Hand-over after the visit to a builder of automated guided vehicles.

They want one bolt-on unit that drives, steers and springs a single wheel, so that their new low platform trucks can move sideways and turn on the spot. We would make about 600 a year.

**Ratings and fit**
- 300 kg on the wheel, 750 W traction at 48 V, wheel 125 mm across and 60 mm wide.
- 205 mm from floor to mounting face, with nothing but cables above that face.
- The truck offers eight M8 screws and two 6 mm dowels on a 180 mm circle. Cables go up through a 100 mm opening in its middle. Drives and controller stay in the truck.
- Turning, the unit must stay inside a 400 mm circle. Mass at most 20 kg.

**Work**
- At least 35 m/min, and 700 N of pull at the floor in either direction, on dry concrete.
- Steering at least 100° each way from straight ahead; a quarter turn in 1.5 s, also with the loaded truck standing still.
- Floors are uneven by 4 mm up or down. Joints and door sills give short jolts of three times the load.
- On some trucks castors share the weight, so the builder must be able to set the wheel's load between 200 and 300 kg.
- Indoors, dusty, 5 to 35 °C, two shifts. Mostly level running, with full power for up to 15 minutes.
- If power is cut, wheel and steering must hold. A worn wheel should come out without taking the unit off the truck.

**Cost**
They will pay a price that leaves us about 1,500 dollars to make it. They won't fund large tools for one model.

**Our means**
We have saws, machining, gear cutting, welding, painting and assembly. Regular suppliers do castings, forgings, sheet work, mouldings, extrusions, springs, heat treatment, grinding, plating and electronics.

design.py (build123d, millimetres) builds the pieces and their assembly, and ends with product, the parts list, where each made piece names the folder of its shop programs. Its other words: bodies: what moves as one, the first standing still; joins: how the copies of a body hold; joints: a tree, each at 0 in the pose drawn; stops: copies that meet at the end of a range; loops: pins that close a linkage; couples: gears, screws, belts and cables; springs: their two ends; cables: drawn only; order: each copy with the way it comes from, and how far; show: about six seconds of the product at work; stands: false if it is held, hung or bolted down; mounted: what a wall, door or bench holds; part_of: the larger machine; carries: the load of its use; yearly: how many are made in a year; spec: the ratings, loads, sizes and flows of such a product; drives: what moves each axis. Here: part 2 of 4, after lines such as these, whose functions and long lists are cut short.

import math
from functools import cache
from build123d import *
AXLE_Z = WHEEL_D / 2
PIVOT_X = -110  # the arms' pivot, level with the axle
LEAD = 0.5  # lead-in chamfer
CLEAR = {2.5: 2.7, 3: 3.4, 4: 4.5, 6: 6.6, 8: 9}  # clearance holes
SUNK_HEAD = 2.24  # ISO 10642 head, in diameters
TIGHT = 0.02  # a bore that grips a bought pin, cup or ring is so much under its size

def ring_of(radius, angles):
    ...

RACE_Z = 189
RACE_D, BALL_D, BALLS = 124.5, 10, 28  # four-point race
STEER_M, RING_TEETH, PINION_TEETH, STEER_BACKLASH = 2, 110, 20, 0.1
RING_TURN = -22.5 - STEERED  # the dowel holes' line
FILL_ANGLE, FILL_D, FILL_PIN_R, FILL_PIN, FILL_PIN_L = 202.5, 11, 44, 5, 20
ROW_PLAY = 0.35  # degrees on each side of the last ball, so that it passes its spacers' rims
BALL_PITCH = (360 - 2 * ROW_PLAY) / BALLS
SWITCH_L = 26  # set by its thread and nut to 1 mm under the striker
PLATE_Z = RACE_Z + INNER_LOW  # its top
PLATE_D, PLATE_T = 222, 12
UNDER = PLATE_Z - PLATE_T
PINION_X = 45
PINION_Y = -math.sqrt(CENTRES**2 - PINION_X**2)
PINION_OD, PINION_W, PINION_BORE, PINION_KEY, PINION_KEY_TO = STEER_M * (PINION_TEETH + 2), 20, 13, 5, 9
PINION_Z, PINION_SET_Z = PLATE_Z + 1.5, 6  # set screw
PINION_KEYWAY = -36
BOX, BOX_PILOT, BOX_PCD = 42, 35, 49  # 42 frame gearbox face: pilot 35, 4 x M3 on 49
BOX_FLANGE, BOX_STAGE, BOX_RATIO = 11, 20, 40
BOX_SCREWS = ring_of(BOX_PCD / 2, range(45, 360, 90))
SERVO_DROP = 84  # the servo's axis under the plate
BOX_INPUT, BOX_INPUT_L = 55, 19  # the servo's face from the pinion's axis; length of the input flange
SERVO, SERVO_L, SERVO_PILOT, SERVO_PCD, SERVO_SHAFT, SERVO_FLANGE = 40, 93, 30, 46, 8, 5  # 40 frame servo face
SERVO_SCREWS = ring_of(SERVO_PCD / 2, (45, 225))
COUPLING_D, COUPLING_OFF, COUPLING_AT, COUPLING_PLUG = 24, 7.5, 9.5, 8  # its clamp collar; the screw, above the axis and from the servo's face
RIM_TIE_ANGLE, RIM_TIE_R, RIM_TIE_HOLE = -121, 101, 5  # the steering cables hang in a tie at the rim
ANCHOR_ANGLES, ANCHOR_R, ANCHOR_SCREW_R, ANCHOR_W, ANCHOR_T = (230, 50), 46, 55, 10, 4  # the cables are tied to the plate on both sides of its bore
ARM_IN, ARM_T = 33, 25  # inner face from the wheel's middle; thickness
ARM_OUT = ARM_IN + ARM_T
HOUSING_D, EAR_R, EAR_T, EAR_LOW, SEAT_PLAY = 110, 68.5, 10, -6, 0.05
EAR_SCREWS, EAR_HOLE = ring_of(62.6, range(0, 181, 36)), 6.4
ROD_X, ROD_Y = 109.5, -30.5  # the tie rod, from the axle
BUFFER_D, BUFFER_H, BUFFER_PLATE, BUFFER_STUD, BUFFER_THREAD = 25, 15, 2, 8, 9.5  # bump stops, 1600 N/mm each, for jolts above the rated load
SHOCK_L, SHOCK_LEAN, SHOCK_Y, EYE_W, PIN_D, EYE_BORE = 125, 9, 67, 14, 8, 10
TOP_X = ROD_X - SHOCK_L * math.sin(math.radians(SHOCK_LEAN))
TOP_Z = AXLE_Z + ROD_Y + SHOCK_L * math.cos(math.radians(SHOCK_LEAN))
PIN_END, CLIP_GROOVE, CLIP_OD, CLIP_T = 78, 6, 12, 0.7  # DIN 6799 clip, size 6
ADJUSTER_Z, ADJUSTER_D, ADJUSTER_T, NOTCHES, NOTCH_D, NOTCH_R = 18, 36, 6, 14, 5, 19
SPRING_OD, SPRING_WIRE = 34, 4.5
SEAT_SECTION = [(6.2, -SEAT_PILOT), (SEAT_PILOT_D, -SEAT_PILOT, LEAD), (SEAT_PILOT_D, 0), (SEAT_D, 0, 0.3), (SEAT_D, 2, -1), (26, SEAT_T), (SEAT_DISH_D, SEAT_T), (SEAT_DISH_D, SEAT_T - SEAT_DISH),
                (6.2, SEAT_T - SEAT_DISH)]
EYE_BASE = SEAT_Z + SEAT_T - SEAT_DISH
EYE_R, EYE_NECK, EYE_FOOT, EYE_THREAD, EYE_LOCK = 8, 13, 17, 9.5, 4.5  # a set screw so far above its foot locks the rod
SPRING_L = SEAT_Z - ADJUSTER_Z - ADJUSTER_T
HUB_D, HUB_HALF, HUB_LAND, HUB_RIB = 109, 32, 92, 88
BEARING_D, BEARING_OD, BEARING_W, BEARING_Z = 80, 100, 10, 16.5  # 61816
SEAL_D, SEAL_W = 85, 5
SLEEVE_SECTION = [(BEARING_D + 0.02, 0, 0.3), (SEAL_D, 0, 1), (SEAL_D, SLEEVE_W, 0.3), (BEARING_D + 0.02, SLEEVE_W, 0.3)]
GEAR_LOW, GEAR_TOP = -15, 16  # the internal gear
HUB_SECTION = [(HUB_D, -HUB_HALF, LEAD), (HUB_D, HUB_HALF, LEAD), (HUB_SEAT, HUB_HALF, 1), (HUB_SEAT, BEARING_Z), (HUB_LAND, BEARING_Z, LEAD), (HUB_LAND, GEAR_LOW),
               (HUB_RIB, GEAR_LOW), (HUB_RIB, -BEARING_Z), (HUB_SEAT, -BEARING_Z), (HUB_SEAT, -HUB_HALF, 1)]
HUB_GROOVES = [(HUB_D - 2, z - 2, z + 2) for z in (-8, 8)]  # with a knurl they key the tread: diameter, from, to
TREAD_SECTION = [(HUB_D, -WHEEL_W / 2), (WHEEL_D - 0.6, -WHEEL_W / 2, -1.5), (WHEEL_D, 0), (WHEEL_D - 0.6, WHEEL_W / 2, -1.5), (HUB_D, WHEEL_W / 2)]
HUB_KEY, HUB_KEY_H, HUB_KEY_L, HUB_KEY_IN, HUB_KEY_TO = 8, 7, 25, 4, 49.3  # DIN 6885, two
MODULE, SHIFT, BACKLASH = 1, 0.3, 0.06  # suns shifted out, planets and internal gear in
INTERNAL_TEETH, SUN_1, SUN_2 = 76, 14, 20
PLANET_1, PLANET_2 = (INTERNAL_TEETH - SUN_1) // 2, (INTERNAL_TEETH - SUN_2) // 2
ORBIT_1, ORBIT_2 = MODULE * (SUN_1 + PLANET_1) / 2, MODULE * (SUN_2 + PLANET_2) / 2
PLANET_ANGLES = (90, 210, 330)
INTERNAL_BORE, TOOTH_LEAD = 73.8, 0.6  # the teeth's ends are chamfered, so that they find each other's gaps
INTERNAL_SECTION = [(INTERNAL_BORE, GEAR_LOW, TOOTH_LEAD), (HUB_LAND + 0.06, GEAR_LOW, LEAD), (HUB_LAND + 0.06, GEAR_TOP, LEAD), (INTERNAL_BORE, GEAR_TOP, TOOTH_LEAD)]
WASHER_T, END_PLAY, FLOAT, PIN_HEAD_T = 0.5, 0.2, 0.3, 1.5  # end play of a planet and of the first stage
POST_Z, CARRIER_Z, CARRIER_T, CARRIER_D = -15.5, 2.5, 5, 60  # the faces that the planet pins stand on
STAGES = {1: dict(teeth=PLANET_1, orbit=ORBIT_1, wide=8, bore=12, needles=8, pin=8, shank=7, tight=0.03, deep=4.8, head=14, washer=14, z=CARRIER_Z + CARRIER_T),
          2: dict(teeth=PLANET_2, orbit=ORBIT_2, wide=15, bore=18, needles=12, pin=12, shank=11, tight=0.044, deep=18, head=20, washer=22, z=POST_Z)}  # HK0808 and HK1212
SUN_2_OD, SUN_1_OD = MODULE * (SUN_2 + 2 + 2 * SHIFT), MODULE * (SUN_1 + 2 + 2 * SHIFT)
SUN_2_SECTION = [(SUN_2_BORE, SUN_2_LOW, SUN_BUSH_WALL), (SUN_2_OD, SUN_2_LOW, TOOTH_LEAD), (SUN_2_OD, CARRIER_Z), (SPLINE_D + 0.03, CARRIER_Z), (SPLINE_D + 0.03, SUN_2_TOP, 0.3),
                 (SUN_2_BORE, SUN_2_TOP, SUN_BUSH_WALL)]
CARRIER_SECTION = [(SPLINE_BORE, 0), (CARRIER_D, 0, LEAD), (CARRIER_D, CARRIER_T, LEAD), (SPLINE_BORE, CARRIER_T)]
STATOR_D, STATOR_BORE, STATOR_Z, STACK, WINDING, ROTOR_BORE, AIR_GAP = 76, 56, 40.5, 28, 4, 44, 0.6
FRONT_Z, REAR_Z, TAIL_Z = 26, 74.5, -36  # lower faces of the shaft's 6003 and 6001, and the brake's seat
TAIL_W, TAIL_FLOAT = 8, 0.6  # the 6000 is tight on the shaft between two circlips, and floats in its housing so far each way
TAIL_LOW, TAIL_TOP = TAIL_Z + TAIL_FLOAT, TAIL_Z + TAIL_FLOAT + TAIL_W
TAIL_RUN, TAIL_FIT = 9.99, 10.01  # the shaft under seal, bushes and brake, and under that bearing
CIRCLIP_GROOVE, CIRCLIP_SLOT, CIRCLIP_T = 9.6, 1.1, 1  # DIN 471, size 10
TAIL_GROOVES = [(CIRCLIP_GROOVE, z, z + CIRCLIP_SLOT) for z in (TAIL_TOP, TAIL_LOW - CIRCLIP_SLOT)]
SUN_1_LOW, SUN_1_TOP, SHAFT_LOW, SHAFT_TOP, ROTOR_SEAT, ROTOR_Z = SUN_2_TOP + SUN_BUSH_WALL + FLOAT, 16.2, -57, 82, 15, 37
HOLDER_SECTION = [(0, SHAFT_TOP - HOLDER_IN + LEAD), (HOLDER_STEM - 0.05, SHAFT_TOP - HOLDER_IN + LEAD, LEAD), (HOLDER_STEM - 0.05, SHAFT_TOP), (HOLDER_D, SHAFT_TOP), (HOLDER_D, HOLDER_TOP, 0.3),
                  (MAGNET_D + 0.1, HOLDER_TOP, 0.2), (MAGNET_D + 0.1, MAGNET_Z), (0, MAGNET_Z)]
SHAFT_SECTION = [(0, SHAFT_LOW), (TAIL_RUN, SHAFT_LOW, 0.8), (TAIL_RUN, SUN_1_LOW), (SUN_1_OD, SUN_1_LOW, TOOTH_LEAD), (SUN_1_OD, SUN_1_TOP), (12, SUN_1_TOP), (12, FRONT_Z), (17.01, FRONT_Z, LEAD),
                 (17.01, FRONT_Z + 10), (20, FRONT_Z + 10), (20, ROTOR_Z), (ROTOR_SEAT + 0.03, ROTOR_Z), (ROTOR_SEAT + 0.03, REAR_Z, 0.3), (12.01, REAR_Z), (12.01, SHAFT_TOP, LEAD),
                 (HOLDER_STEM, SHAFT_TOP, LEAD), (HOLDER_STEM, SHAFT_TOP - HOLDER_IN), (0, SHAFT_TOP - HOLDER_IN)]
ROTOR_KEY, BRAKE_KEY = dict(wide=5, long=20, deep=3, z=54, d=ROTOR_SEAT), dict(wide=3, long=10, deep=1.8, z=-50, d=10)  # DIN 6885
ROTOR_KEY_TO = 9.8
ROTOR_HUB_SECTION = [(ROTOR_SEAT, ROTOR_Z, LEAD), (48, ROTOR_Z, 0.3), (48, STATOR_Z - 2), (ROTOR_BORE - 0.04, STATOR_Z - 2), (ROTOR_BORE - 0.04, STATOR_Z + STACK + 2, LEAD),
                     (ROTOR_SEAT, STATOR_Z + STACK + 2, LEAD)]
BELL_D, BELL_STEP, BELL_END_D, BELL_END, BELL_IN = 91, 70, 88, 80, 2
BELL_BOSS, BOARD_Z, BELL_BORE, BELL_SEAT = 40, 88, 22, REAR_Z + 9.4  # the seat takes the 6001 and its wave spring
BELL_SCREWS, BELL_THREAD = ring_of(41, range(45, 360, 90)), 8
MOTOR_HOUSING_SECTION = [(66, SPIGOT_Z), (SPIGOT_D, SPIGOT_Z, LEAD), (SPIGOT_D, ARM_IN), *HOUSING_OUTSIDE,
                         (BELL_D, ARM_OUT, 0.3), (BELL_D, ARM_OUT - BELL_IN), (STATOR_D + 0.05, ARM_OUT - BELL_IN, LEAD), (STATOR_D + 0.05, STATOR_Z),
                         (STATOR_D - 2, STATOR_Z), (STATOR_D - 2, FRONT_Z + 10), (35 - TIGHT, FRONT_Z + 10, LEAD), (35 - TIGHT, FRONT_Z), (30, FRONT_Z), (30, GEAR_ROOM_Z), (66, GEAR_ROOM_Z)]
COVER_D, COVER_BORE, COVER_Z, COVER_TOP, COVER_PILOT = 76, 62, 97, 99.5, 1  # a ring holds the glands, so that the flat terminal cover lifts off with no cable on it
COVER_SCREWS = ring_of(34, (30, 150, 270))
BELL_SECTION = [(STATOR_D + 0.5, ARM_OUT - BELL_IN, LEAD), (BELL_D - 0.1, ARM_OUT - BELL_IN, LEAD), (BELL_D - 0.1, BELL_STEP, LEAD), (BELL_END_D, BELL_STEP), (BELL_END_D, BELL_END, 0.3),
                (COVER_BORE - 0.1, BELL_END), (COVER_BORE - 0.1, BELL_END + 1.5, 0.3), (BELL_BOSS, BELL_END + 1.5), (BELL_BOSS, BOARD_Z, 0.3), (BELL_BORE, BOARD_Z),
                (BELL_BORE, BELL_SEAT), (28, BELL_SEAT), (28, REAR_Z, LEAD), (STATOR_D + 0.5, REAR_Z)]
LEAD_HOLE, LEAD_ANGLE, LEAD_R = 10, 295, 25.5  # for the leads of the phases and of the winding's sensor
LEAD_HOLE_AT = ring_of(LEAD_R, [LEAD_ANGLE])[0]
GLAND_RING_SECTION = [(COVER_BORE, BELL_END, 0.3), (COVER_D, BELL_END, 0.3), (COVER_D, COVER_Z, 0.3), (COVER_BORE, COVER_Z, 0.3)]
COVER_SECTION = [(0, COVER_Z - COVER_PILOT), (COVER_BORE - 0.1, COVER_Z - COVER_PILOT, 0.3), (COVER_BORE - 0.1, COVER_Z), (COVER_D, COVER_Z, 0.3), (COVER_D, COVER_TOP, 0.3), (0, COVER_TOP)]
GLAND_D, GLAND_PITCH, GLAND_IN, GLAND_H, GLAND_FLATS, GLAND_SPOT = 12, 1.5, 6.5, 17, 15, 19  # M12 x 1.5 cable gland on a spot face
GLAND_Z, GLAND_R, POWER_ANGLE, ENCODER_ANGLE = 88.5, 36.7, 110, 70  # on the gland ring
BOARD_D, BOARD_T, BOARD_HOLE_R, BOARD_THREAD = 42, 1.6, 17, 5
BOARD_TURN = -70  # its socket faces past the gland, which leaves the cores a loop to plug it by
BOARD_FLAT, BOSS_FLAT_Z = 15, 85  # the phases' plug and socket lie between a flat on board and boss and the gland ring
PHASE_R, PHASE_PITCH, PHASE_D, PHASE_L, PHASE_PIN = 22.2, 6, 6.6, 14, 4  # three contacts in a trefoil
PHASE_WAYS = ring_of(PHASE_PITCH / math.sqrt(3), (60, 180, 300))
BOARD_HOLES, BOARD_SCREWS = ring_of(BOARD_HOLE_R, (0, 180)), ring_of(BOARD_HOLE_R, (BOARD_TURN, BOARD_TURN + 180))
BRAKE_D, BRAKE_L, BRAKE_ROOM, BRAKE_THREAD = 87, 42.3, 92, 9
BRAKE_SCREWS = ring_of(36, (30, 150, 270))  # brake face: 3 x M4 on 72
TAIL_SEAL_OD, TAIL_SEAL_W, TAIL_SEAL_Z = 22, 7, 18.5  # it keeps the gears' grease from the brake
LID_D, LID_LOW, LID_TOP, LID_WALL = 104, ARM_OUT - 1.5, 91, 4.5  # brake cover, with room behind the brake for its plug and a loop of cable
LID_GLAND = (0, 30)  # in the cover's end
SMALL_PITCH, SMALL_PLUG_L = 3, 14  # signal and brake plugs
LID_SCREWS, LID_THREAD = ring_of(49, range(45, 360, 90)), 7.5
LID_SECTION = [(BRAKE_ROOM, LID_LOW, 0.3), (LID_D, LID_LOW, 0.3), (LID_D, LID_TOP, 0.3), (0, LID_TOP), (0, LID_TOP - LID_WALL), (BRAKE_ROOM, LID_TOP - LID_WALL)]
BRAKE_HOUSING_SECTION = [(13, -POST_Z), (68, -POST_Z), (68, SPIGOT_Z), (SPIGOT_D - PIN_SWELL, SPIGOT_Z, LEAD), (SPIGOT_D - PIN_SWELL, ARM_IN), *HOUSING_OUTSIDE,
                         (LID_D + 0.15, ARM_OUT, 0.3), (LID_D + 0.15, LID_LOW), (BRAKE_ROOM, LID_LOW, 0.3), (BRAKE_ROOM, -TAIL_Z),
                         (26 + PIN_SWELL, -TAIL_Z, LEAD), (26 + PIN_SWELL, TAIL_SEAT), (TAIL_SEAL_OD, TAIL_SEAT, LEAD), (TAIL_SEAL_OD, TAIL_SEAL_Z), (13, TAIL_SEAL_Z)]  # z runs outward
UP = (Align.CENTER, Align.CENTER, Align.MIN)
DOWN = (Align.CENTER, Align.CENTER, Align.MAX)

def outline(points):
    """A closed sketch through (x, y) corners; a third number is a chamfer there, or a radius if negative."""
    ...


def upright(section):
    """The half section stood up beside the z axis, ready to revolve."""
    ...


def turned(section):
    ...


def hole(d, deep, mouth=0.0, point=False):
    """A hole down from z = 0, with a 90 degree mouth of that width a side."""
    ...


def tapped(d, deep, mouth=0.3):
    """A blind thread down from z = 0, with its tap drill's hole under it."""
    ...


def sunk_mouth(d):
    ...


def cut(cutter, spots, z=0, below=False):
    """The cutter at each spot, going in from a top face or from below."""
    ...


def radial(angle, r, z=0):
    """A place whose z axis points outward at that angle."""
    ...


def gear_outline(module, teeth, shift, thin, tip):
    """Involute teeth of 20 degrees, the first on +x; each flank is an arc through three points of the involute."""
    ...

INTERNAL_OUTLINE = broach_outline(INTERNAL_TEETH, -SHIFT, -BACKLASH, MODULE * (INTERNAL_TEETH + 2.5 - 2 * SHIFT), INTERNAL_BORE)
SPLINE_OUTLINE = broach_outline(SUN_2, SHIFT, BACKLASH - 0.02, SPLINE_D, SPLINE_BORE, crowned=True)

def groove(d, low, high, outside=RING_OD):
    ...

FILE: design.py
def make_spring_seat():
    with BuildPart() as seat:
        revolve(upright(SEAT_SECTION), Axis.Z)
    return seat.part


def eye_outline():
    foot, waist, shoulder = EYE_BASE - SHOCK_L, -EYE_R - 2, ring_of(EYE_R, [-25])[0]
    with BuildSketch() as eye:
        with BuildLine():
            ThreePointArc((-shoulder[0], shoulder[1]), (0, EYE_R), shoulder)
            for side in (-1, 1):
                ThreePointArc((side * shoulder[0], shoulder[1]), (side * EYE_NECK / 2, waist), (side * EYE_FOOT / 2, foot))
            Line((-EYE_FOOT / 2, foot), (EYE_FOOT / 2, foot))
        make_face()
    return eye.sketch


def make_shock_eye():
    with BuildPart() as eye:
        extrude(eye_outline(), EYE_W / 2, both=True)
        for below in (False, True):
            add(cut(hole(EYE_BORE, EYE_W, 0.3), [(0, 0)], EYE_W / 2 - EYE_W * below, below), mode=Mode.SUBTRACT)
        add(Location((0, EYE_BASE - SHOCK_L, 0), (90, 0, 0)) * tapped(6, EYE_THREAD), mode=Mode.SUBTRACT)
        add(cut(hole(3, EYE_W / 2, 0.2), [(0, EYE_BASE + EYE_LOCK - SHOCK_L)], EYE_W / 2), mode=Mode.SUBTRACT)
    return eye.part


def make_spring():
    with BuildPart() as spring:
        Cylinder(SPRING_OD / 2, SPRING_L, align=UP)
        Hole(SPRING_OD / 2 - SPRING_WIRE)
    return spring.part


# ---------------------------------------------------------------- wheel and reducer
def make_hub():
    with BuildPart() as hub:
        revolve(upright(HUB_SECTION), Axis.Z)
        add([groove(*size) for size in HUB_GROOVES], mode=Mode.SUBTRACT)
        Box(2 * HUB_KEY_TO, HUB_KEY, 2 * HUB_HALF, mode=Mode.SUBTRACT)  # two keyways
    return hub.part


def make_tread():
    with BuildPart() as tread:
        revolve(upright(TREAD_SECTION), Axis.Z)
        add([groove(*size, HUB_D + 1) for size in HUB_GROOVES])
    return tread.part


def make_seal_sleeve():
    with BuildPart() as track:
        revolve(upright(SLEEVE_SECTION), Axis.Z)
    return track.part


def key_slot(wide, long, deep, z, d, angle=0):
    """Cutter for a round-ended keyway in a shaft of diameter d."""
    with BuildPart() as slot:
        with BuildSketch(Plane(radial(angle, d / 2 - deep, z))):
            SlotOverall(long, wide)
        extrude(amount=deep + 1)
    return slot.part


HUB_KEYWAY = dict(wide=HUB_KEY, long=HUB_KEY_L, deep=HUB_KEY_IN, z=(GEAR_LOW + GEAR_TOP) / 2, d=HUB_LAND)


def make_internal_gear():
    with BuildPart() as gear:
        revolve(upright(INTERNAL_SECTION), Axis.Z)
        extrude(outline(INTERNAL_OUTLINE), GEAR_TOP + 1, both=True, mode=Mode.SUBTRACT)
        add([key_slot(**HUB_KEYWAY, angle=a) for a in (0, 180)], mode=Mode.SUBTRACT)
    return gear.part


def planet_section(stage):
    s = STAGES[stage]
    tip = MODULE * (s["teeth"] + 2 - 2 * SHIFT)
    return [(s["bore"] - 1.5 * TIGHT, 0, 0.3), (tip, 0, TOOTH_LEAD), (tip, s["wide"], TOOTH_LEAD), (s["bore"] - 1.5 * TIGHT, s["wide"], 0.3)]


def make_planet(stage):
    section, s = planet_section(stage), STAGES[stage]
    with BuildPart() as planet:
        revolve(upright(section), Axis.Z)
        extrude(gear_outline(MODULE, s["teeth"], -SHIFT, BACKLASH, section[1][0]), s["wide"], mode=Mode.INTERSECT)
    return planet.part


def make_first_planet():
    return make_planet(1)


def make_second_planet():
    return make_planet(2)


def pin_section(stage):
    s = STAGES[stage]
    neck = s["wide"] + 2 * WASHER_T + END_PLAY
    return [(0, -s["deep"]), (s["shank"] + s["tight"], -s["deep"], LEAD), (s["shank"] + s["tight"], 0), (s["pin"] - 0.01, 0), (s["pin"] - 0.01, neck), (s["head"], neck),
            (s["head"], neck + PIN_HEAD_T, 0.3), (0, neck + PIN_HEAD_T)]


def make_first_pin():
    with BuildPart() as pin:
        revolve(upright(pin_section(1)), Axis.Z)
    return pin.part


def make_second_pin():
    with BuildPart() as pin:
        revolve(upright(pin_section(2)), Axis.Z)
    return pin.part


def meshed(angle, teeth):
    """Turn of a planet at that angle, in mesh with the internal gear."""
    return angle * (1 - INTERNAL_TEETH / teeth)


def sun_turn(teeth, planet_teeth):
    angle = PLANET_ANGLES[0]
    return (angle - (180 - planet_teeth * (angle + 180 - meshed(angle, planet_teeth))) / teeth) % (360 / teeth)


SUN_1_TURN, SUN_2_TURN = sun_turn(SUN_1, PLANET_1), sun_turn(SUN_2, PLANET_2)
CARRIER_PINS = ring_of(ORBIT_1, [a - SUN_2_TURN for a in PLANET_ANGLES])


def make_planet_carrier():
    with BuildPart() as carrier:
        revolve(upright(CARRIER_SECTION), Axis.Z)
        extrude(outline(SPLINE_OUTLINE), CARRIER_T, mode=Mode.SUBTRACT)
        add(cut(hole(STAGES[1]["shank"], CARRIER_T, 0.2), CARRIER_PINS, CARRIER_T), mode=Mode.SUBTRACT)
    return carrier.part


def make_second_sun():
    with BuildPart() as sun:
        revolve(upright(SUN_2_SECTION), Axis.Z)
        extrude(gear_outline(MODULE, SUN_2, SHIFT, BACKLASH, SUN_2_OD), -GEAR_LOW, both=True, mode=Mode.INTERSECT)
    return sun.part


def make_motor_shaft():
    with BuildPart() as shaft:
        revolve(upright(SHAFT_SECTION), Axis.Z)
        with BuildSketch(Plane.XY.offset(SUN_1_LOW)):  # the first sun's tooth gaps
            Circle(SUN_1_OD)
            add(gear_outline(MODULE, SUN_1, SHIFT, BACKLASH, SUN_1_OD), mode=Mode.SUBTRACT)
        extrude(amount=SUN_1_TOP - SUN_1_LOW, mode=Mode.SUBTRACT)
        with Locations((0, 0, TAIL_LOW)):
            Cylinder(TAIL_FIT / 2, TAIL_W, align=UP)
        add([key_slot(**ROTOR_KEY), key_slot(**BRAKE_KEY), *[groove(*size) for size in TAIL_GROOVES]], mode=Mode.SUBTRACT)
    return shaft.part


def make_magnet_holder():
    with BuildPart() as holder:
        revolve(upright(HOLDER_SECTION), Axis.Z)
    return holder.part


def make_rotor_hub():
    with BuildPart() as hub:
        revolve(upright(ROTOR_HUB_SECTION), Axis.Z)
        Box(ROTOR_KEY_TO, ROTOR_KEY["wide"], REAR_Z, align=(Align.MIN, Align.CENTER, Align.MIN), mode=Mode.SUBTRACT)
    return hub.part


def ear_outline():
    """What stays of a housing's flange: its upper half."""
    with BuildSketch() as ear:
        Circle(EAR_R + 1)
        with Locations((0, EAR_LOW)):
            Rectangle(3 * EAR_R, 2 * EAR_R, align=(Align.CENTER, Align.MAX), mode=Mode.SUBTRACT)
        Circle(HOUSING_D / 2)
        fillet(ear.vertices().filter_by_position(Axis.Y, EAR_LOW - 0.1, EAR_LOW + 0.1).filter_by_position(Axis.X, -EAR_R + 5, EAR_R - 5), 3.5)
    return ear.sketch


def housing(section):
    with BuildPart() as side:
        revolve(upright(section), Axis.Z)
        extrude(ear_outline(), ARM_OUT, mode=Mode.INTERSECT)
        add(cut(hole(6, EAR_T, 0.3), EAR_SCREWS, ARM_IN + EAR_T), mode=Mode.SUBTRACT)
    return side.part


def make_motor_housing():
    with BuildPart() as side:
        add(housing(MOTOR_HOUSING_SECTION))
        add(cut(tapped(3, BELL_THREAD, 0.2), BELL_SCREWS, ARM_OUT - BELL_IN), mode=Mode.SUBTRACT)
    return side.part


def make_brake_housing():
    with BuildPart() as side:
        add(housing(BRAKE_HOUSING_SECTION))
        add(cut(hole(STAGES[2]["shank"], POST_Z - TAIL_Z, 0.2), ring_of(ORBIT_2, PLANET_ANGLES), -POST_Z, below=True), mode=Mode.SUBTRACT)
        add(cut(tapped(4, BRAKE_THREAD), BRAKE_SCREWS, -TAIL_Z), mode=Mode.SUBTRACT)
        add(cut(tapped(3, LID_THREAD, 0.2), LID_SCREWS, LID_LOW), mode=Mode.SUBTRACT)
    return side.part

def make_end_bell():
    with BuildPart() as bell:
        revolve(upright(BELL_SECTION), Axis.Z)
        add(cut(hole(CLEAR[3], BELL_END), BELL_SCREWS, BELL_END), mode=Mode.SUBTRACT)
        add(cut(hole(LEAD_HOLE, BOARD_Z - BELL_STEP), [LEAD_HOLE_AT], BOARD_Z), mode=Mode.SUBTRACT)
        add(cut(hole(3, BELL_END - REAR_Z, 0.2), COVER_SCREWS, BELL_END), mode=Mode.SUBTRACT)
        add(cut(tapped(2.5, BOARD_THREAD, 0.2), BOARD_SCREWS, BOARD_Z), mode=Mode.SUBTRACT)
        with Locations(Rot(0, 0, BOARD_TURN) * Pos(0, -BOARD_FLAT, BOSS_FLAT_Z)):
            Box(BELL_BOSS, BELL_BOSS, BOARD_Z - BOSS_FLAT_Z, align=(Align.CENTER, Align.MAX, Align.MIN), mode=Mode.SUBTRACT)
    return bell.part


def gland_seat(angle, r, z):
    """Cutters for a gland's spot face and its thread through the wall."""
    return [radial(angle, r, z) * cutter for cutter in (hole(GLAND_D, 2 * GLAND_IN, 0.3), Pos(0, 0, GLAND_IN) * hole(GLAND_SPOT, GLAND_IN))]


def make_gland_ring():
    with BuildPart() as ring:
        revolve(upright(GLAND_RING_SECTION), Axis.Z)
        add(cut(hole(CLEAR[3], COVER_Z), COVER_SCREWS, COVER_Z), mode=Mode.SUBTRACT)
        for angle in (POWER_ANGLE, ENCODER_ANGLE):
            add(gland_seat(angle, GLAND_R, GLAND_Z), mode=Mode.SUBTRACT)
    return ring.part


def make_terminal_cover():
    with BuildPart() as cover:
        revolve(upright(COVER_SECTION), Axis.Z)
        add(cut(hole(CLEAR[3], COVER_TOP, sunk_mouth(3)), COVER_SCREWS, COVER_TOP), mode=Mode.SUBTRACT)
    return cover.part


def make_brake_cover():
    with BuildPart() as cover:
        revolve(upright(LID_SECTION), Axis.Z)
        add(cut(hole(CLEAR[3], LID_TOP), LID_SCREWS, LID_TOP), mode=Mode.SUBTRACT)
        add(cut(hole(GLAND_D, LID_WALL, 0.3), [LID_GLAND], LID_TOP), mode=Mode.SUBTRACT)
    return cover.part


def make_encoder_board():
    with BuildPart() as board:
        Cylinder(BOARD_D / 2, BOARD_T, align=UP)
        with Locations((0, -BOARD_FLAT)):
            Box(BOARD_D, BOARD_D, BOARD_T, align=(Align.CENTER, Align.MAX, Align.MIN), mode=Mode.SUBTRACT)
        with Locations(*BOARD_HOLES):
            Hole(CLEAR[2.5] / 2)
    return board.part


# ---------------------------------------------------------------- bought: steering gearbox (z = 0 on its output face) and servo (z = 0 on its flange)
def square(size, corner, screws=(), groove_d=0):
    """A square frame with chamfered corners, and grooves there for screw heads."""
    with BuildSketch() as frame:
        Rectangle(size, size)
        chamfer(frame.vertices(), corner)
        for x, y in screws:
            with Locations((1.25 * x, 1.25 * y)):
                SlotCenterToCenter(math.hypot(x, y) / 2, groove_d, rotation=math.degrees(math.atan2(y, x)), mode=Mode.SUBTRACT)
    return frame.sketch


BOX_STAGES_LOW = -BOX_FLANGE - 2 * BOX_STAGE
TO_SERVO = Location((-BOX_INPUT, 0, -SERVO_DROP), (0, 90, 0))  # the servo's shaft points along its +z
TO_COUPLING = Location((-COUPLING_OFF, 0, COUPLING_AT), (90, 0, 0))


def make_gearbox_flange():
    with BuildPart() as flange:
        extrude(square(BOX, 2), -BOX_FLANGE)
        Cylinder(BOX_PILOT / 2 - 0.02, 5.5, align=UP)
        Hole(PINION_BORE / 2 + 0.05)
        with Locations(*BOX_SCREWS):
            Hole(CLEAR[3] / 2)
    return flange.part


def make_gearbox_stages():
    with BuildPart() as stages:
        for k in (1, 2):
            with BuildPart():
                extrude(Plane.XY.offset(-BOX_FLANGE - k * BOX_STAGE) * square(BOX, 7.5, BOX_SCREWS, 6.2), BOX_STAGE - 0.4 * (k - 1))
        with Locations((0, 0, -BOX_FLANGE - BOX_STAGE)):
            Cylinder(BOX / 2 - 0.5, 1, align=DOWN)  # the seam between the stages
        Hole(PINION_BORE / 2 + 0.05)
    return stages.part


def make_bevel_housing():
    low = -SERVO_DROP - BOX / 2
    with BuildPart() as bevel:
        extrude(Plane.XY.offset(low) * square(BOX, 7.5), BOX_STAGES_LOW - low)
        extrude(Plane(TO_SERVO) * square(BOX, 10), BOX_INPUT - BOX / 4)  # the neck
        extrude(Plane(TO_SERVO) * square(BOX, 3.5), BOX_INPUT_L)  # the input flange
        extrude(Plane.XZ * outline([(-10, low), (BOX / 2, low), (BOX / 2, low + 29)]), BOX, both=True, mode=Mode.SUBTRACT)  # the back of the elbow
        for side in (-1, 1):
            with Locations(Location((0, side * BOX / 2, low), (45, 0, 0))):
                Box(BOX + 2, 10 * math.sqrt(2), 10 * math.sqrt(2), mode=Mode.SUBTRACT)
        add(Pos(0, 0, BOX_STAGES_LOW) * hole(PINION_BORE + 0.1, SERVO_DROP + BOX_STAGES_LOW + 6), mode=Mode.SUBTRACT)
        with Locations(TO_SERVO * Rot(180, 0, 0)):
            add([hole(SERVO_PILOT, 16), hole(16.1, BOX_INPUT - 6)], mode=Mode.SUBTRACT)
        add([TO_SERVO * c for c in cut(hole(4, 10), SERVO_SCREWS, below=True)], mode=Mode.SUBTRACT)
        add(TO_SERVO * TO_COUPLING * Pos(0, 0, BOX / 2) * hole(COUPLING_PLUG, BOX / 2), mode=Mode.SUBTRACT)  # the way to the coupling's screw
    return bevel.part


BOX_KEY = dict(wide=PINION_KEY, long=16, deep=3, z=18.5, d=PINION_BORE)


def make_gearbox_output():
    with BuildPart() as shaft:
        revolve(upright([(0, -SERVO_DROP - 5), (PINION_BORE, -SERVO_DROP - 5), (PINION_BORE, 0), (PINION_BORE - 0.02, 0), (PINION_BORE - 0.02, 27, LEAD), (0, 27)]), Axis.Z)
        add(key_slot(**BOX_KEY), mode=Mode.SUBTRACT)
    return shaft.part


def make_gearbox_input():
    with BuildPart() as coupling:
        revolve(upright([(SERVO_SHAFT, 4, LEAD), (COUPLING_D, 4), (COUPLING_D, 15), (16, 15), (16, BOX_INPUT - 7.5, 3), (0, BOX_INPUT - 7.5), (0, 26), (SERVO_SHAFT, 26)]), Axis.Z)
        Box(COUPLING_D, 1, 24, align=(Align.MAX, Align.CENTER, Align.MIN), mode=Mode.SUBTRACT)  # the slit
        add([TO_COUPLING * Pos(0, 0, COUPLING_D / 2) * hole(d, deep) for d, deep in ((6, COUPLING_D / 2 - 4), (CLEAR[3], COUPLING_D / 2), (3, COUPLING_D))], mode=Mode.SUBTRACT)
    return coupling.part


HOOD_SIDE = [(-SERVO_L, 17), (-71, 17), (-72, 26), (-78, 37, -2), (-86, 37, -2), (-SERVO_L + 1, 30)]  # along the servo, and above its axis
PLUG_SIDE = [(-69, 19), (-45, 19), (-45, 29, 2), (-66, 29, 2)]
HOOD_FACE = Location((-26, 0, -72), (0, -29, 0))  # the foot of the hood's sloping front; -x runs up it
HOOD_SCREWS, HOOD_OUTLET, OUTLET_H = [(-9, -11), (-9, 11)], (-7.5, -4), 2


def small_head(d):
    """A cheese head on z = 0, for the screws of a bought unit."""
    with BuildPart() as head:
        revolve(upright([(0, 0), (d, 0), (d, d / 2, -0.4), (0, d / 2)]), Axis.Z)
        add(Pos(0, 0, d / 2) * key_socket(0.4 * d, d / 4), mode=Mode.SUBTRACT)
    return head.part


def make_servo_case():
    side = Plane((0, 0, 0), x_dir=(0, 0, 1), z_dir=(0, -1, 0))  # the servo's -x points up
    with BuildPart() as case:
        extrude(square(SERVO, 2), -SERVO_FLANGE)
        extrude(square(SERVO, 3.5, ring_of(SERVO_PCD / 2, range(45, 360, 90)), 7.6), -SERVO_L)
        extrude(side * outline(HOOD_SIDE), 14, both=True)  # encoder hood
        extrude(side * outline(PLUG_SIDE), 9, both=True)  # power plug
        with Locations(*[(-29, y, -56) for y in (-8, 8)]):
            Box(14, 4, 3, mode=Mode.SUBTRACT)  # its screw recesses
        add([Location((-22, y, -56), (0, -90, 0)) * small_head(2.6) for y in (-7.5, 7.5)])
        add([HOOD_FACE * c for c in cut(hole(4.4, 3), HOOD_SCREWS, 1)], mode=Mode.SUBTRACT)
        add([HOOD_FACE * c for c in cut(small_head(3.6), HOOD_SCREWS, -2)])
        with Locations(HOOD_FACE * Pos(*HOOD_OUTLET, OUTLET_H)):
            Cylinder(4, 2 * OUTLET_H, align=DOWN)  # the encoder cable's outlet
        for z in (-SERVO_FLANGE - 3, -71):  # seams of flange, stator and rear cover
            with BuildSketch(Plane.XY.offset(z)):
                Rectangle(SERVO + 1, SERVO + 1)
                Rectangle(SERVO - 0.6, SERVO - 0.6, mode=Mode.SUBTRACT)
            extrude(amount=0.5, mode=Mode.SUBTRACT)
        Cylinder(SERVO_PILOT / 2 - 0.02, 2.5, align=UP)
        with Locations((0, 0, 2.5)):
            Cylinder(SERVO_SHAFT / 2 + 0.05, 85, align=DOWN, mode=Mode.SUBTRACT)
        with Locations((0, 0, -12)):
            Cylinder(9.5, 36, align=DOWN, mode=Mode.SUBTRACT)
        add(cut(hole(CLEAR[4], SERVO_FLANGE), SERVO_SCREWS), mode=Mode.SUBTRACT)
    return case.part


def make_servo_rotor():
    with BuildPart() as rotor:
        revolve(upright([(0, -82), (SERVO_SHAFT, -82), (SERVO_SHAFT, -47.8), (18, -47.8), (18, -12.2), (SERVO_SHAFT, -12.2), (SERVO_SHAFT, 25, LEAD), (0, 25)]), Axis.Z)
    return rotor.part


# ---------------------------------------------------------------- bought: traction motor, brake, switches
def make_stator_stack():
    with BuildPart() as stack:
        Cylinder(STATOR_D / 2, STACK, align=UP)
        Hole(STATOR_BORE / 2)
        with PolarLocations(STATOR_BORE / 2, 12):
            Box(2.4, 1.2, STACK, align=UP, mode=Mode.SUBTRACT)  # slot mouths
    return stack.part


def make_stator_windings():
    inner, outer = STATOR_BORE + 2.6, STATOR_D - 4
    with BuildPart() as windings:
        for root, end in ((0, -WINDING), (STACK, STACK + WINDING)):
            revolve(upright([(inner, root), (outer, root), (outer, end, 1.3), (inner, end, 1.3)]), Axis.Z)
            with Locations((0, 0, end)):
                with PolarLocations((inner + outer) / 4, 12):
                    Box(outer - inner, 1, 1.5 * WINDING, mode=Mode.SUBTRACT)  # between the coils
    return windings.part


def make_magnet_rotor():
    with BuildPart() as rotor:
        Cylinder(STATOR_BORE / 2 - AIR_GAP, STACK + 4, align=UP)
        Hole(ROTOR_BORE / 2)
        with PolarLocations(STATOR_BORE / 2 - AIR_GAP, 8):
            Box(6, 0.8, STACK + 4, align=UP, mode=Mode.SUBTRACT)  # between the magnets
    return rotor.part


def make_brake_body():
    with BuildPart() as body:
        revolve(upright([(22, 0), (BRAKE_D, 0), (BRAKE_D, 6), (22, 6)]), Axis.Z)  # friction flange
        revolve(upright([(22, 17.2), (BRAKE_D, 17.2), (BRAKE_D, BRAKE_L, 0.8), (52, BRAKE_L), (52, BRAKE_L - 0.8), (22, BRAKE_L - 0.8)]), Axis.Z)  # coil and springs
        with Locations(*BRAKE_SCREWS):
            Cylinder(4, 18, align=UP)
            Hole(2.15)
    return body.part


def make_brake_armature():
    with BuildPart() as plate:
        revolve(upright([(22, 12), (BRAKE_D - 1, 12), (BRAKE_D - 1, 17), (22, 17)]), Axis.Z)
        with Locations(*BRAKE_SCREWS):
            Hole(4.2)
    return plate.part


def make_brake_disc():
    with BuildPart() as disc:
        revolve(upright([(10, 6.3, 0.3), (62, 6.3), (62, 11.7), (21, 11.7), (21, 22), (10, 22)]), Axis.Z)
        Box(6.4, BRAKE_KEY["wide"], 22, align=(Align.MIN, Align.CENTER, Align.MIN), mode=Mode.SUBTRACT)
    return disc.part


def make_limit_switch():
    with BuildPart() as switch:
        revolve(upright([(0, 0), (8, 0, 0.5), (8, 3 - SWITCH_L), (6, 3 - SWITCH_L), (6, -SWITCH_L), (0, -SWITCH_L)]), Axis.Z)
    return switch.part


def make_gland(cable):
    """Body, seal and dome nut in one, tightened on its cable; z = 0 on its seat."""
    with BuildPart() as gland:
        revolve(upright([(cable, -GLAND_IN), (GLAND_D, -GLAND_IN, 0.7), (GLAND_D, 0), (GLAND_FLATS + 2, 0), (GLAND_FLATS + 2, 4, 0.6), (GLAND_D + 1, 4), (GLAND_D + 1, 6),
                         (GLAND_FLATS + 2, 6, 0.6), (GLAND_FLATS + 2, 12, 0.6), (GLAND_FLATS - 0.5, 12), (GLAND_FLATS - 0.5, GLAND_H, -2.5), (cable, GLAND_H)]), Axis.Z)
        add(Pos(0, 0, GLAND_H) * key_socket(GLAND_FLATS, GLAND_H + GLAND_IN), rotation=(0, 0, 30), mode=Mode.INTERSECT)
    return gland.part


def make_tie_anchor():
    """z = 0 on its seat and x = 0 at its tie, which passes between the two."""
    screw = ANCHOR_SCREW_R - ANCHOR_R
    with BuildPart() as anchor:
        with BuildSketch():
            with Locations((screw / 2, 0)):
                RectangleRounded(screw + 11, ANCHOR_W, 2)
        extrude(amount=ANCHOR_T)
        Box(4.2, ANCHOR_W, 1.3, align=UP, mode=Mode.SUBTRACT)
        add(cut(hole(CLEAR[4], ANCHOR_T, sunk_mouth(4)), [(screw, 0)], ANCHOR_T), mode=Mode.SUBTRACT)
    return anchor.part


def make_cable_tie(loop, head_at, wide=3.6, tail=1.0):
    """Drawn tight round the loop (a sketch), with its head at (x, y, angle) and its tail cut."""
    with BuildPart() as tie:
        with BuildSketch():
            add(loop)
            offset(amount=1)
            add(loop, mode=Mode.SUBTRACT)
        extrude(amount=wide / 2, both=True)
        with Locations(Location(head_at[:2], head_at[2]) * Pos(0.3, 0, 0)):
            Box(4.2, 5.5, wide + 2.4, align=(Align.MIN, Align.CENTER, Align.CENTER))
            Box(4.2 + tail, 1.2, wide, align=(Align.MIN, Align.CENTER, Align.CENTER))
    return tie.part


def make_cable_flag(d):
    with BuildPart() as flag:
        Cylinder(d / 2 + 0.3, 9)
        Box(d / 2 + 10, 0.6, 9, align=(Align.MIN, Align.CENTER, Align.CENTER))
        Hole(d / 2)
    return flag.part


def make_plug(ways, pitch, long, rows=2):
    """A keyed, latching plug; its cable enters at z = 0."""
    with BuildPart() as plug:
        Box(ways / rows * pitch + 1, rows * pitch + 1, long, align=UP)
        fillet(plug.edges().filter_by(Axis.Z), 0.6)
        with Locations((0, (rows * pitch + 1) / 2, long / 2)):
            Box(pitch, 3, long / 2, align=UP)  # latch and key
        with Locations((0, 0, long)):
            with GridLocations(pitch, pitch, ways // rows, rows):
                Box(pitch - 1, pitch - 1, long / 3, align=DOWN, mode=Mode.SUBTRACT)
    return plug.part


def make_brake_socket():
    """It shrouds the front of the brake's plug, and stands in the plug's coordinates."""
    with BuildPart() as socket:
        with Locations((0, 0.7, SMALL_PLUG_L / 2)):
            Box(2 * SMALL_PITCH + 3, SMALL_PITCH + 4.4, SMALL_PLUG_L, align=UP)
        add(make_plug(2, SMALL_PITCH, SMALL_PLUG_L, 1), mode=Mode.SUBTRACT)
    return socket.part


def phase_outline():
    with BuildSketch() as trefoil:
        with Locations((0, 0), *PHASE_WAYS):
            Circle(PHASE_D / 2)
    return trefoil.sketch


def make_phase_plug():
    """z = 0 where it meets its socket."""
    with BuildPart() as plug:
        extrude(phase_outline(), -PHASE_L)
        with Locations(*PHASE_WAYS):
            Cylinder(PHASE_PIN / 2, PHASE_L / 2, align=UP)
    return plug.part


def make_phase_socket():
    with BuildPart() as socket:
        extrude(phase_outline(), PHASE_L)
        with Locations(*PHASE_WAYS):
            Cylinder(PHASE_PIN / 2, PHASE_L / 2 + 1, align=UP, mode=Mode.SUBTRACT)
    return socket.part


def make_buffer():
    """Polyurethane bonded to a steel plate with a stud; z = 0 on its seat."""
    with BuildPart() as buffer:
        revolve(upright([(0, -BUFFER_STUD), (6, -BUFFER_STUD, 0.6), (6, 0), (BUFFER_D, 0), (BUFFER_D, BUFFER_PLATE), (BUFFER_D - 0.4, BUFFER_PLATE), (BUFFER_D - 0.4, BUFFER_H, -1), (0, BUFFER_H)]), Axis.Z)
    return buffer.part


# ---------------------------------------------------------------- standard parts
def key_socket(across, deep):
    with BuildPart() as socket:
        with BuildSketch():
            RegularPolygon(across / 2, 6, major_radius=False)
        extrude(amount=-deep)
    return socket.part


def make_cap_screw(d, long):
    """ISO 4762."""
    head, key = {2.5: (4.5, 2), 3: (5.5, 2.5), 4: (7, 3), 6: (10, 5), 8: (13, 6)}[d]
    with BuildPart() as screw:
        revolve(upright([(0, -long), (d, -long, 0.075 * d), (d, 0), (head, 0), (head, d, 0.09 * d), (0, d)]), Axis.Z)
        add(Pos(0, 0, d) * key_socket(key, 0.55 * d), mode=Mode.SUBTRACT)
    return screw.part


def make_sunk_screw(d, long):
    """ISO 10642."""
    with BuildPart() as screw:
        revolve(upright([(0, -long), (d, -long, 0.1 * d), (d, (1 - SUNK_HEAD) * d / 2), (SUNK_HEAD * d, 0), (0, 0)]), Axis.Z)
        add(key_socket({3: 2, 4: 2.5, 6: 4, 8: 5}[d], 0.44 * d), mode=Mode.SUBTRACT)
    return screw.part


def make_set_screw(d, long):
    with BuildPart() as screw:
        revolve(upright([(0, -long), (d, -long, 0.12 * d), (d, 0), (0, 0)]), Axis.Z)
        add(key_socket(d / 2, 0.78 * d), mode=Mode.SUBTRACT)
    return screw.part


def make_dowel(d, long):
    return turned([(0, 0), (d, 0, 0.1 * d), (d, long, 0.1 * d), (0, long)])


def make_thin_nut():
    with BuildPart() as nut:
        revolve(upright([(8, 0), (15.1, 0, 0.8), (15.1, 4, 0.8), (8, 4)]), Axis.Z)
        add(Pos(0, 0, 4) * key_socket(13, 4), mode=Mode.INTERSECT)
    return nut.part


def make_clip():
    with BuildPart() as clip:
        Cylinder(CLIP_OD / 2, CLIP_T, align=UP)
        Hole(CLIP_GROOVE / 2)
        extrude(outline([(0, -2.6), (0, 2.6), (-CLIP_OD / 2, 2.6), (-CLIP_OD / 2, -2.6)]), CLIP_T, mode=Mode.SUBTRACT)  # its mouth
    return clip.part


def make_key(wide, high, long):
    """DIN 6885 A, standing on its keyway's floor."""
    with BuildPart() as key:
        with BuildSketch():
            SlotOverall(long, wide)
        extrude(amount=high)
    return key.part


def make_bush(bore, outside, long):
    return turned([(bore, 0, 0.2), (outside, 0, 0.3), (outside, long, 0.3), (bore, long, 0.2)])


def make_o_ring(bore, cord):
    with BuildPart() as ring:
        Torus((bore + cord) / 2, cord / 2)
    return ring.part


def make_lip_seal():
    with BuildPart() as seal:
        revolve(upright([(BEARING_OD, 0, 0.4), (BEARING_OD, SEAL_W, 0.4), (SEAL_D + 2, SEAL_W), (SEAL_D + 2, 3.6), (SEAL_D - 0.2, 1.4), (SEAL_D + 2, 0.2), (SEAL_D + 5, 0.2),
                         (SEAL_D + 5, 3.6), (BEARING_OD - 3.6, 3.6), (BEARING_OD - 3.6, 0)]), Axis.Z)
    return seal.part


def make_inner_race(bore, land, wide):
    return turned([(bore, 0, 0.3), (land, 0), (land, 0.3 * wide), (land - 1.2, wide / 2), (land, 0.7 * wide), (land, wide), (bore, wide, 0.3)])


def make_outer_race(land, outside, wide):
    """With its seals, which lie a little under the faces, and its balls as a ridge in the inner ring's track."""
    lip, gap = (land + outside) / 2, land + 0.06
    return turned([(lip, 0), (outside, 0, 0.3), (outside, wide, 0.3), (lip, wide), (lip, wide - 0.4), (gap, wide - 0.4), (gap, 0.7 * wide), (gap - 1.2, wide / 2), (gap, 0.3 * wide),
                   (gap, 0.4), (lip, 0.4)])


def make_ball():
    with BuildPart() as ball:
        Sphere(BALL_D / 2)
    return ball.part


# ---------------------------------------------------------------- catalogue units: grease nipple, flanged bushes, shaft seal, circlip, wave spring, needle bearings
GREASE_NIPPLE_D = 6  # thread, major diameter
GREASE_NIPPLE_DEEP = 5.5  # length of the thread
GREASE_NIPPLE_AF = 7  # hexagon, across flats
GREASE_NIPPLE_BODY = 3  # height of the hexagon
GREASE_NIPPLE_ANGLE = 0  # the head's lean from the thread's axis
GREASE_NIPPLE_Z = 3  # height at which the head's axis leaves the thread's
GREASE_NIPPLE_OUT = 0  # along the head's axis to its foot
GREASE_NIPPLE_HEAD = 6.5  # diameter of the head's bead, which the coupler grips


def make_grease_nipple_nipple():
    lean = math.radians(GREASE_NIPPLE_ANGLE)
    along = (math.sin(lean), 0, math.cos(lean))
    with BuildPart() as nipple:
        Cylinder(GREASE_NIPPLE_D / 2, GREASE_NIPPLE_DEEP, align=(Align.CENTER, Align.CENTER, Align.MAX))
        chamfer(nipple.edges().group_by(Axis.Z)[0], 0.6)
        with BuildSketch():
            RegularPolygon(GREASE_NIPPLE_AF / 2, 6, major_radius=False, rotation=30)  # a flat faces +x
        extrude(amount=GREASE_NIPPLE_BODY)
        with BuildSketch(Plane(origin=(0, 0, GREASE_NIPPLE_Z), x_dir=(along[2], 0, -along[0]), z_dir=(0, -1, 0))):  # half the head
            f = GREASE_NIPPLE_OUT
            Polygon((0, 0), (3, 0), (3, f), (2.45, f + 1.4), (2.45, f + 2.8), (GREASE_NIPPLE_HEAD / 2, f + 3.8), (GREASE_NIPPLE_HEAD / 2, f + 4.9), (1.6, f + 7.5), (0, f + 7.5), align=None)
        revolve(axis=Axis((0, 0, GREASE_NIPPLE_Z), along))
        with Locations(Plane(origin=(0, 0, GREASE_NIPPLE_Z), x_dir=(along[2], 0, -along[0]), z_dir=along).offset(GREASE_NIPPLE_OUT + 7.5)):
            Cylinder(1, 1, mode=Mode.SUBTRACT)
            with Locations((0, 0, -0.9)):
                Sphere(0.9)  # the ball that closes it
        with Locations((0, 0, -GREASE_NIPPLE_DEEP)):
            Cylinder(1.25, GREASE_NIPPLE_DEEP + GREASE_NIPPLE_Z, align=(Align.CENTER, Align.CENTER, Align.MIN), mode=Mode.SUBTRACT)
    return nipple.part


BUSH_CH = 0.6  # length of the 20 degree lead-in outside


def make_flanged_bush(bore, outside, long, flange, wall):
    """Its flange seats on z = 0; the length includes it."""
    lead = BUSH_CH * math.tan(math.radians(20))
    with BuildPart() as bush:
        with Locations((0, 0, wall - long)):
            Cylinder(outside / 2, long, align=UP)
        chamfer(bush.edges().filter_by(GeomType.CIRCLE).sort_by(Axis.Z)[0], BUSH_CH, lead, reference=bush.faces().filter_by(GeomType.CYLINDER)[0])
        Cylinder(flange / 2, wall, align=UP)
        Cylinder(bore / 2, 3 * long, mode=Mode.SUBTRACT)
        fillet(bush.edges().filter_by(GeomType.CIRCLE).group_by(Axis.Z)[-1].sort_by(SortBy.RADIUS)[0], 0.9 * wall)  # the bend
        with Locations((0, -flange / 2, 0)):
            Box(0.1 + 0.008 * outside, flange, 3 * long, mode=Mode.SUBTRACT)  # the joint
    return bush.part


TAIL_SEAL_D = 10  # shaft diameter


def make_tail_seal():
    """Its air side lies on z = 0."""
    r, h, w = TAIL_SEAL_D / 2, (TAIL_SEAL_OD - TAIL_SEAL_D) / 2, TAIL_SEAL_W  # h is the room between shaft and housing
    ring = [(0.93, 0), (1, 0.1), (1, 0.9), (0.93, 1), (0.76, 1), (0.72, 0.95), (0.72, 0.28)]
    lip = [(0.3, 0.28), (0.25, 0.42), (0.3, 0.56), (0.3, 0.76), (0.36, 0.8), (0.36, 0.88), (0.3, 0.95), (0.23, 0.95), (0, 0.72), (0.205, 0.28), (0.22, 0)]
    with BuildPart() as seal:
        with BuildSketch(Plane.XZ):
            with BuildLine():
                Polyline(*[(r + a * h, b * w) for a, b in ring], *[(r + a * w, b * w) for a, b in lip], close=True)
            make_face()
            with Locations((r + 0.34 * w, 0.66 * w)):
                Circle(0.07 * w)  # the garter spring
        revolve(axis=Axis.Z)
    return seal.part


CIRCLIP_LUG = 3.3  # height of the lugs, across the ring
CIRCLIP_B = 1.8  # ring's width opposite the gap
CIRCLIP_HOLE = 1.5  # plier holes
CIRCLIP_WIDE = 3  # width of a lug, along the ring
CIRCLIP_GAP = 2.4  # gap between the lugs, fitted


def make_circlip():
    inner = CIRCLIP_GROOVE / 2  # it sits on the groove's floor
    across = CIRCLIP_GAP / 2 + CIRCLIP_WIDE / 2  # from the middle to a plier hole
    with BuildPart() as ring:
        with BuildSketch() as flat:
            with Locations((0, 0.2 * CIRCLIP_B)):
                Circle(inner + 0.8 * CIRCLIP_B)  # off centre: the ring thins towards its lugs
            with Locations((-across, -0.6 * inner), (across, -0.6 * inner)):
                Rectangle(CIRCLIP_WIDE, inner + CIRCLIP_LUG, align=(Align.CENTER, Align.MAX))
            Circle(inner + CIRCLIP_LUG, mode=Mode.INTERSECT)
            Circle(inner, mode=Mode.SUBTRACT)
            Rectangle(CIRCLIP_GAP, inner + 2 * CIRCLIP_LUG, align=(Align.CENTER, Align.MAX), mode=Mode.SUBTRACT)
            fillet(flat.vertices(), 0.15 * CIRCLIP_B)
            down = math.sqrt((inner + CIRCLIP_LUG - CIRCLIP_HOLE) ** 2 - across**2)
            with Locations((-across, -down), (across, -down)):
                Circle(CIRCLIP_HOLE / 2, mode=Mode.SUBTRACT)  # for the pliers
        extrude(amount=CIRCLIP_T)
    return ring.part


WAVE_OD = 27.6  # outer diameter
WAVE_ID = 23  # inner diameter
WAVE_T = 0.3  # sheet thickness
WAVE_HIGH = 1.4


def wave_helper(radius):
    turns = [math.radians(10 * i) for i in range(36)]
    wave = (WAVE_HIGH - WAVE_T) / 2
    return Edge.make_spline([(radius * math.cos(a), radius * math.sin(a), wave + wave * math.cos(3 * a)) for a in turns], periodic=True)


def make_wave_washer():
    with BuildPart() as washer:
        sheet = Face.make_surface_from_curves(wave_helper(WAVE_ID / 2), wave_helper(WAVE_OD / 2))  # the waved underside
        extrude(sheet, amount=WAVE_T, dir=(0, 0, 1))
    return washer.part


HK0808_BORE = 8  # shaft diameter, inside the needles
HK0808_OD = 12  # outside diameter, once pressed in
HK0808_L = 8  # width
HK0808_NEEDLE = 1.5  # needle diameter
HK0808_N = 15  # needles
HK0808_WALL = 0.5  # cup wall


def make_hk0808_cup():
    with BuildPart() as cup:
        Cylinder(HK0808_OD / 2, HK0808_L)
        fillet(cup.edges().filter_by(GeomType.CIRCLE), 0.8 * HK0808_WALL)  # drawn and rolled over
        Cylinder(HK0808_OD / 2 - HK0808_WALL, HK0808_L - 2 * HK0808_WALL, mode=Mode.SUBTRACT)
        Cylinder(HK0808_BORE / 2 + 0.2 * HK0808_NEEDLE, HK0808_L, mode=Mode.SUBTRACT)  # the lips keep the cage in
    return Pos(0, 0, HK0808_L / 2) * cup.part


def make_hk0808_needles():
    middle, room = (HK0808_BORE + HK0808_NEEDLE) / 2, HK0808_L - 2 * HK0808_WALL
    with BuildPart() as needles:
        Cylinder(middle + 0.25 * HK0808_NEEDLE, room - 0.2)  # the cage
        Cylinder(middle - 0.2 * HK0808_NEEDLE, room, mode=Mode.SUBTRACT)
        with PolarLocations(middle, HK0808_N):
            Cylinder(HK0808_NEEDLE / 2 - 0.01, room - 0.4 * HK0808_NEEDLE - 0.6)
    return Pos(0, 0, HK0808_L / 2) * needles.part


HK1212_BORE = 12  # shaft diameter, inside the needles
HK1212_OD = 18  # outside diameter, once pressed in
HK1212_L = 12  # width
HK1212_NEEDLE = 2  # needle diameter
HK1212_N = 17  # needles
HK1212_WALL = 1.0  # cup wall


def make_hk1212_cup():
    with BuildPart() as cup:
        Cylinder(HK1212_OD / 2, HK1212_L)
        fillet(cup.edges().filter_by(GeomType.CIRCLE), 0.8 * HK1212_WALL)  # drawn and rolled over
        Cylinder(HK1212_OD / 2 - HK1212_WALL, HK1212_L - 2 * HK1212_WALL, mode=Mode.SUBTRACT)
        Cylinder(HK1212_BORE / 2 + 0.2 * HK1212_NEEDLE, HK1212_L, mode=Mode.SUBTRACT)  # the lips keep the cage in
    return Pos(0, 0, HK1212_L / 2) * cup.part


def make_hk1212_needles():
    middle, room = (HK1212_BORE + HK1212_NEEDLE) / 2, HK1212_L - 2 * HK1212_WALL
    with BuildPart() as needles:
        Cylinder(middle + 0.25 * HK1212_NEEDLE, room - 0.2)  # the cage
        Cylinder(middle - 0.2 * HK1212_NEEDLE, room, mode=Mode.SUBTRACT)
        with PolarLocations(middle, HK1212_N):
            Cylinder(HK1212_NEEDLE / 2 - 0.01, room - 0.4 * HK1212_NEEDLE - 0.6)
    return Pos(0, 0, HK1212_L / 2) * needles.part


# ---------------------------------------------------------------- places
FLIP = Rot(180, 0, 0)
RACE = Pos(0, 0, RACE_Z)
RING = RACE * Rot(0, 0, RING_TURN)
AXLE = Location((0, 0, AXLE_Z), (90, 0, 0))  # z toward the motor, y up
FAR = AXLE * Rot(0, 180, 0)  # z toward the brake, y up
SHAFT = AXLE * Rot(0, 0, SUN_1_TURN)
SUN = AXLE * Rot(0, 0, SUN_2_TURN)
BOARD = AXLE * Location((0, 0, BOARD_Z), (0, 0, BOARD_TURN))
PIVOT = Pos(PIVOT_X, 0, 0) * AXLE
TIE = AXLE * Pos(ROD_X, ROD_Y, 0)
TOP = Location((TOP_X, 0, TOP_Z), (90, 0, 0))
SIDES = (Rot(0, 0, 0), FLIP)  # about an axis along the axle: the near end, the far end
SHOCKS = [Location((ROD_X, side * SHOCK_Y, AXLE_Z + ROD_Y), (0, -SHOCK_LEAN, 0)) for side in (-1, 1)]
EYES = [place * Location((0, 0, SHOCK_L), (90, 0, 0)) * Rot(0, turn, 0) for place, turn in zip(SHOCKS, (0, 180))]  # z and the set screw point outward
COLLARS = [place * Location((0, 0, ADJUSTER_Z), (0, 0, turn)) for place, turn in zip(SHOCKS, (0, -360 / NOTCHES))]  # the set screws clear the arms
GLANDS = {"traction power": AXLE * radial(POWER_ANGLE, GLAND_R, GLAND_Z), "traction encoder": AXLE * radial(ENCODER_ANGLE, GLAND_R, GLAND_Z),
          "traction brake": FAR * Pos(*LID_GLAND, LID_TOP)}
LEADS = AXLE * Rot(0, 0, LEAD_ANGLE)  # x toward the end bell's lead hole
PHASES = BOARD * Location(Plane((0, -PHASE_R, GLAND_Z - BOARD_Z), x_dir=(0, -1, 0), z_dir=(1, 0, 0)))  # x outward, z toward that hole
BRAKE_BACK = FAR * Pos(0, 0, BRAKE_L - TAIL_Z)
BRAKE_PLUG = BRAKE_BACK * Location(Plane((-12, -26, 3), x_dir=(0, 1, 0), z_dir=(1, 0, 0)))  # it lies on the brake's back
RIM_TIE = Rot(0, 0, RIM_TIE_ANGLE) * Location((RIM_TIE_R, 0, PLATE_Z), (90, 0, 0))  # x outward, y up
PAIR_TIE = Location((-33, -96, 135), (0, 0, 53))  # the steering cables rise through it side by side
ANCHORS = [Rot(0, 0, a) * Pos(ANCHOR_R, 0, UNDER) * FLIP for a in ANCHOR_ANGLES]  # x outward, z down
GEARBOX = Pos(PINION_X, PINION_Y, UNDER)
SERVO_AT = GEARBOX * TO_SERVO
MESH_ANGLE = math.degrees(math.atan2(PINION_Y, PINION_X))
PINION_TURN = (MESH_ANGLE + 180 - (180 - RING_TEETH * (MESH_ANGLE - RING_TURN)) / PINION_TEETH + 9) % (360 / PINION_TEETH) - 9
PINION = Location((PINION_X, PINION_Y, PINION_Z), (0, 0, PINION_TURN + PINION_KEYWAY))
BOX_SHAFT = GEARBOX * Rot(0, 0, PINION_TURN + PINION_KEYWAY)
BALL_ANGLES = [FILL_ANGLE] + [FILL_ANGLE + ROW_PLAY + k * BALL_PITCH for k in range(1, BALLS)]
SPACER_ANGLES = [FILL_ANGLE + ROW_PLAY + (k + 0.5) * BALL_PITCH for k in range(BALLS)]
POSTS = {n: [AXLE * Pos(x, y, s["z"]) for x, y in ring_of(s["orbit"], PLANET_ANGLES)] for n, s in STAGES.items()}
SPRING_WASHER, CLIP_TURN = 1.6, 30


def spot(place, x=0.0, y=0.0, z=0.0):
    return list((place * Pos(x, y, z)).position)


def way(place, x=0.0, y=0.0, z=1.0):
    return [b - a for a, b in zip(spot(place), spot(place, x, y, z))]


def key_place(wide, long, deep, z, d, angle=0):
    return radial(angle, d / 2 - deep, z)


def planet_places(n):
    return [post * Location((0, 0, WASHER_T + END_PLAY / 2), (0, 0, meshed(a, STAGES[n]["teeth"]))) for post, a in zip(POSTS[n], PLANET_ANGLES)]


def needle_places(n):
    return [place * Pos(0, 0, (STAGES[n]["wide"] - STAGES[n]["needles"]) / 2) for place in planet_places(n)]


def washer_places(n):
    return [post * Pos(0, 0, z) for z in (0, WASHER_T + STAGES[n]["wide"] + END_PLAY) for post in POSTS[n]]


def servo_tie_loop():
    """Round the servo and over its two cables; -x is up."""
    return outline([(20, -20, -2), (20, 20, -2), (-20, 20, -2), (-33, 7, -3), (-33, -4, -3), (-20, -20, -2)])


def rim_tie_loop():
    """Through the plate, round its rim and under the cables; x runs outward from the hole, y up from the plate's top."""
    reach = PLATE_D / 2 - RIM_TIE_R
    return outline([(0.5, 0, -0.3), (reach, 0, -0.3), (reach, -PLATE_T - 11, -4), (0.5, -PLATE_T - 11, -4)])

def anchor_tie_loop(wide, deep):
    """Through an anchor and round the cables under it; y runs down from the plate."""
    return outline([(-ANCHOR_W / 2, 1.2, -0.1), (ANCHOR_W / 2, 1.2, -0.1), (wide / 2, ANCHOR_T + 1, -2), (wide / 2, ANCHOR_T + deep, -2.5), (-wide / 2, ANCHOR_T + deep, -2.5),
                    (-wide / 2, ANCHOR_T + 1, -2)])


# ---------------------------------------------------------------- harness
COIL = Rot(0, 0, 39) * Location((12, -6, 245), (90, 0, 12))  # the shipping coil stands upright on the collar; z toward its front
COIL_A, COIL_B, STRAND, FAN = 48.5, 30.5, 5.3, 0.5  # half axes of its middle line; room for a turn; how much it spreads away from its ties
COIL_TIES, BUNDLE_D, STRAND_TIE = (108, 200), 26, 222  # a third tie holds the inner strands only
BORE_Z = 180  # the cables stand upright in the collar; from here up they are free, and take the steering's twist
BUNDLES = ((15.4, 12.6), (11.4, 5.2))  # width and depth of the cables under each anchor
# name: anchor, and the cable's middle across it and under it
TIED = {"traction power": (0, -2.5, 8.5), "steering power": (0, 5, 2.6), "steering encoder": (0, 0, 2.6), "traction encoder": (0, -5, 2.6),
        "traction brake": (1, 0, 2.6), "left limit": (1, -4, 2), "right limit": (1, 4, 2)}


def along(body, place, x=0.0, y=0.0, z=0.0, towards=(0, 0, 1)):
    return [body, spot(place, x, y, z), way(place, *towards)]


def on_coil(angle, out=0.0, front=0.0):
    """A place on the coil, so many strands outward and forward of its middle line; z runs along the cable."""
    a = math.radians(angle)
    spread = STRAND * (1 + FAN * max(0.0, math.cos(a + math.radians(25)) + 0.6) / 1.6)
    wide, high = COIL_A + out * spread, COIL_B + out * STRAND
    return COIL * Location(Plane((wide * math.cos(a), high * math.sin(a), front * spread), x_dir=(0, 0, 1), z_dir=(-wide * math.sin(a), high * math.cos(a), 0)))


def coiled(turns, last):
    """Points from the right of the coil once round for each (out, front) in turns, to the angle last in the final turn."""
    points = []
    for k, (strand, following) in enumerate(zip(turns, turns[1:] + turns[-1:])):
        for angle in range(20, 380, 45):
            share = max(0, angle - 245) / 135
            if k < len(turns) - 1 or angle <= last:
                points.append(along("vehicle", on_coil(angle, *[a + (b - a) * share for a, b in zip(strand, following)])))
    return points
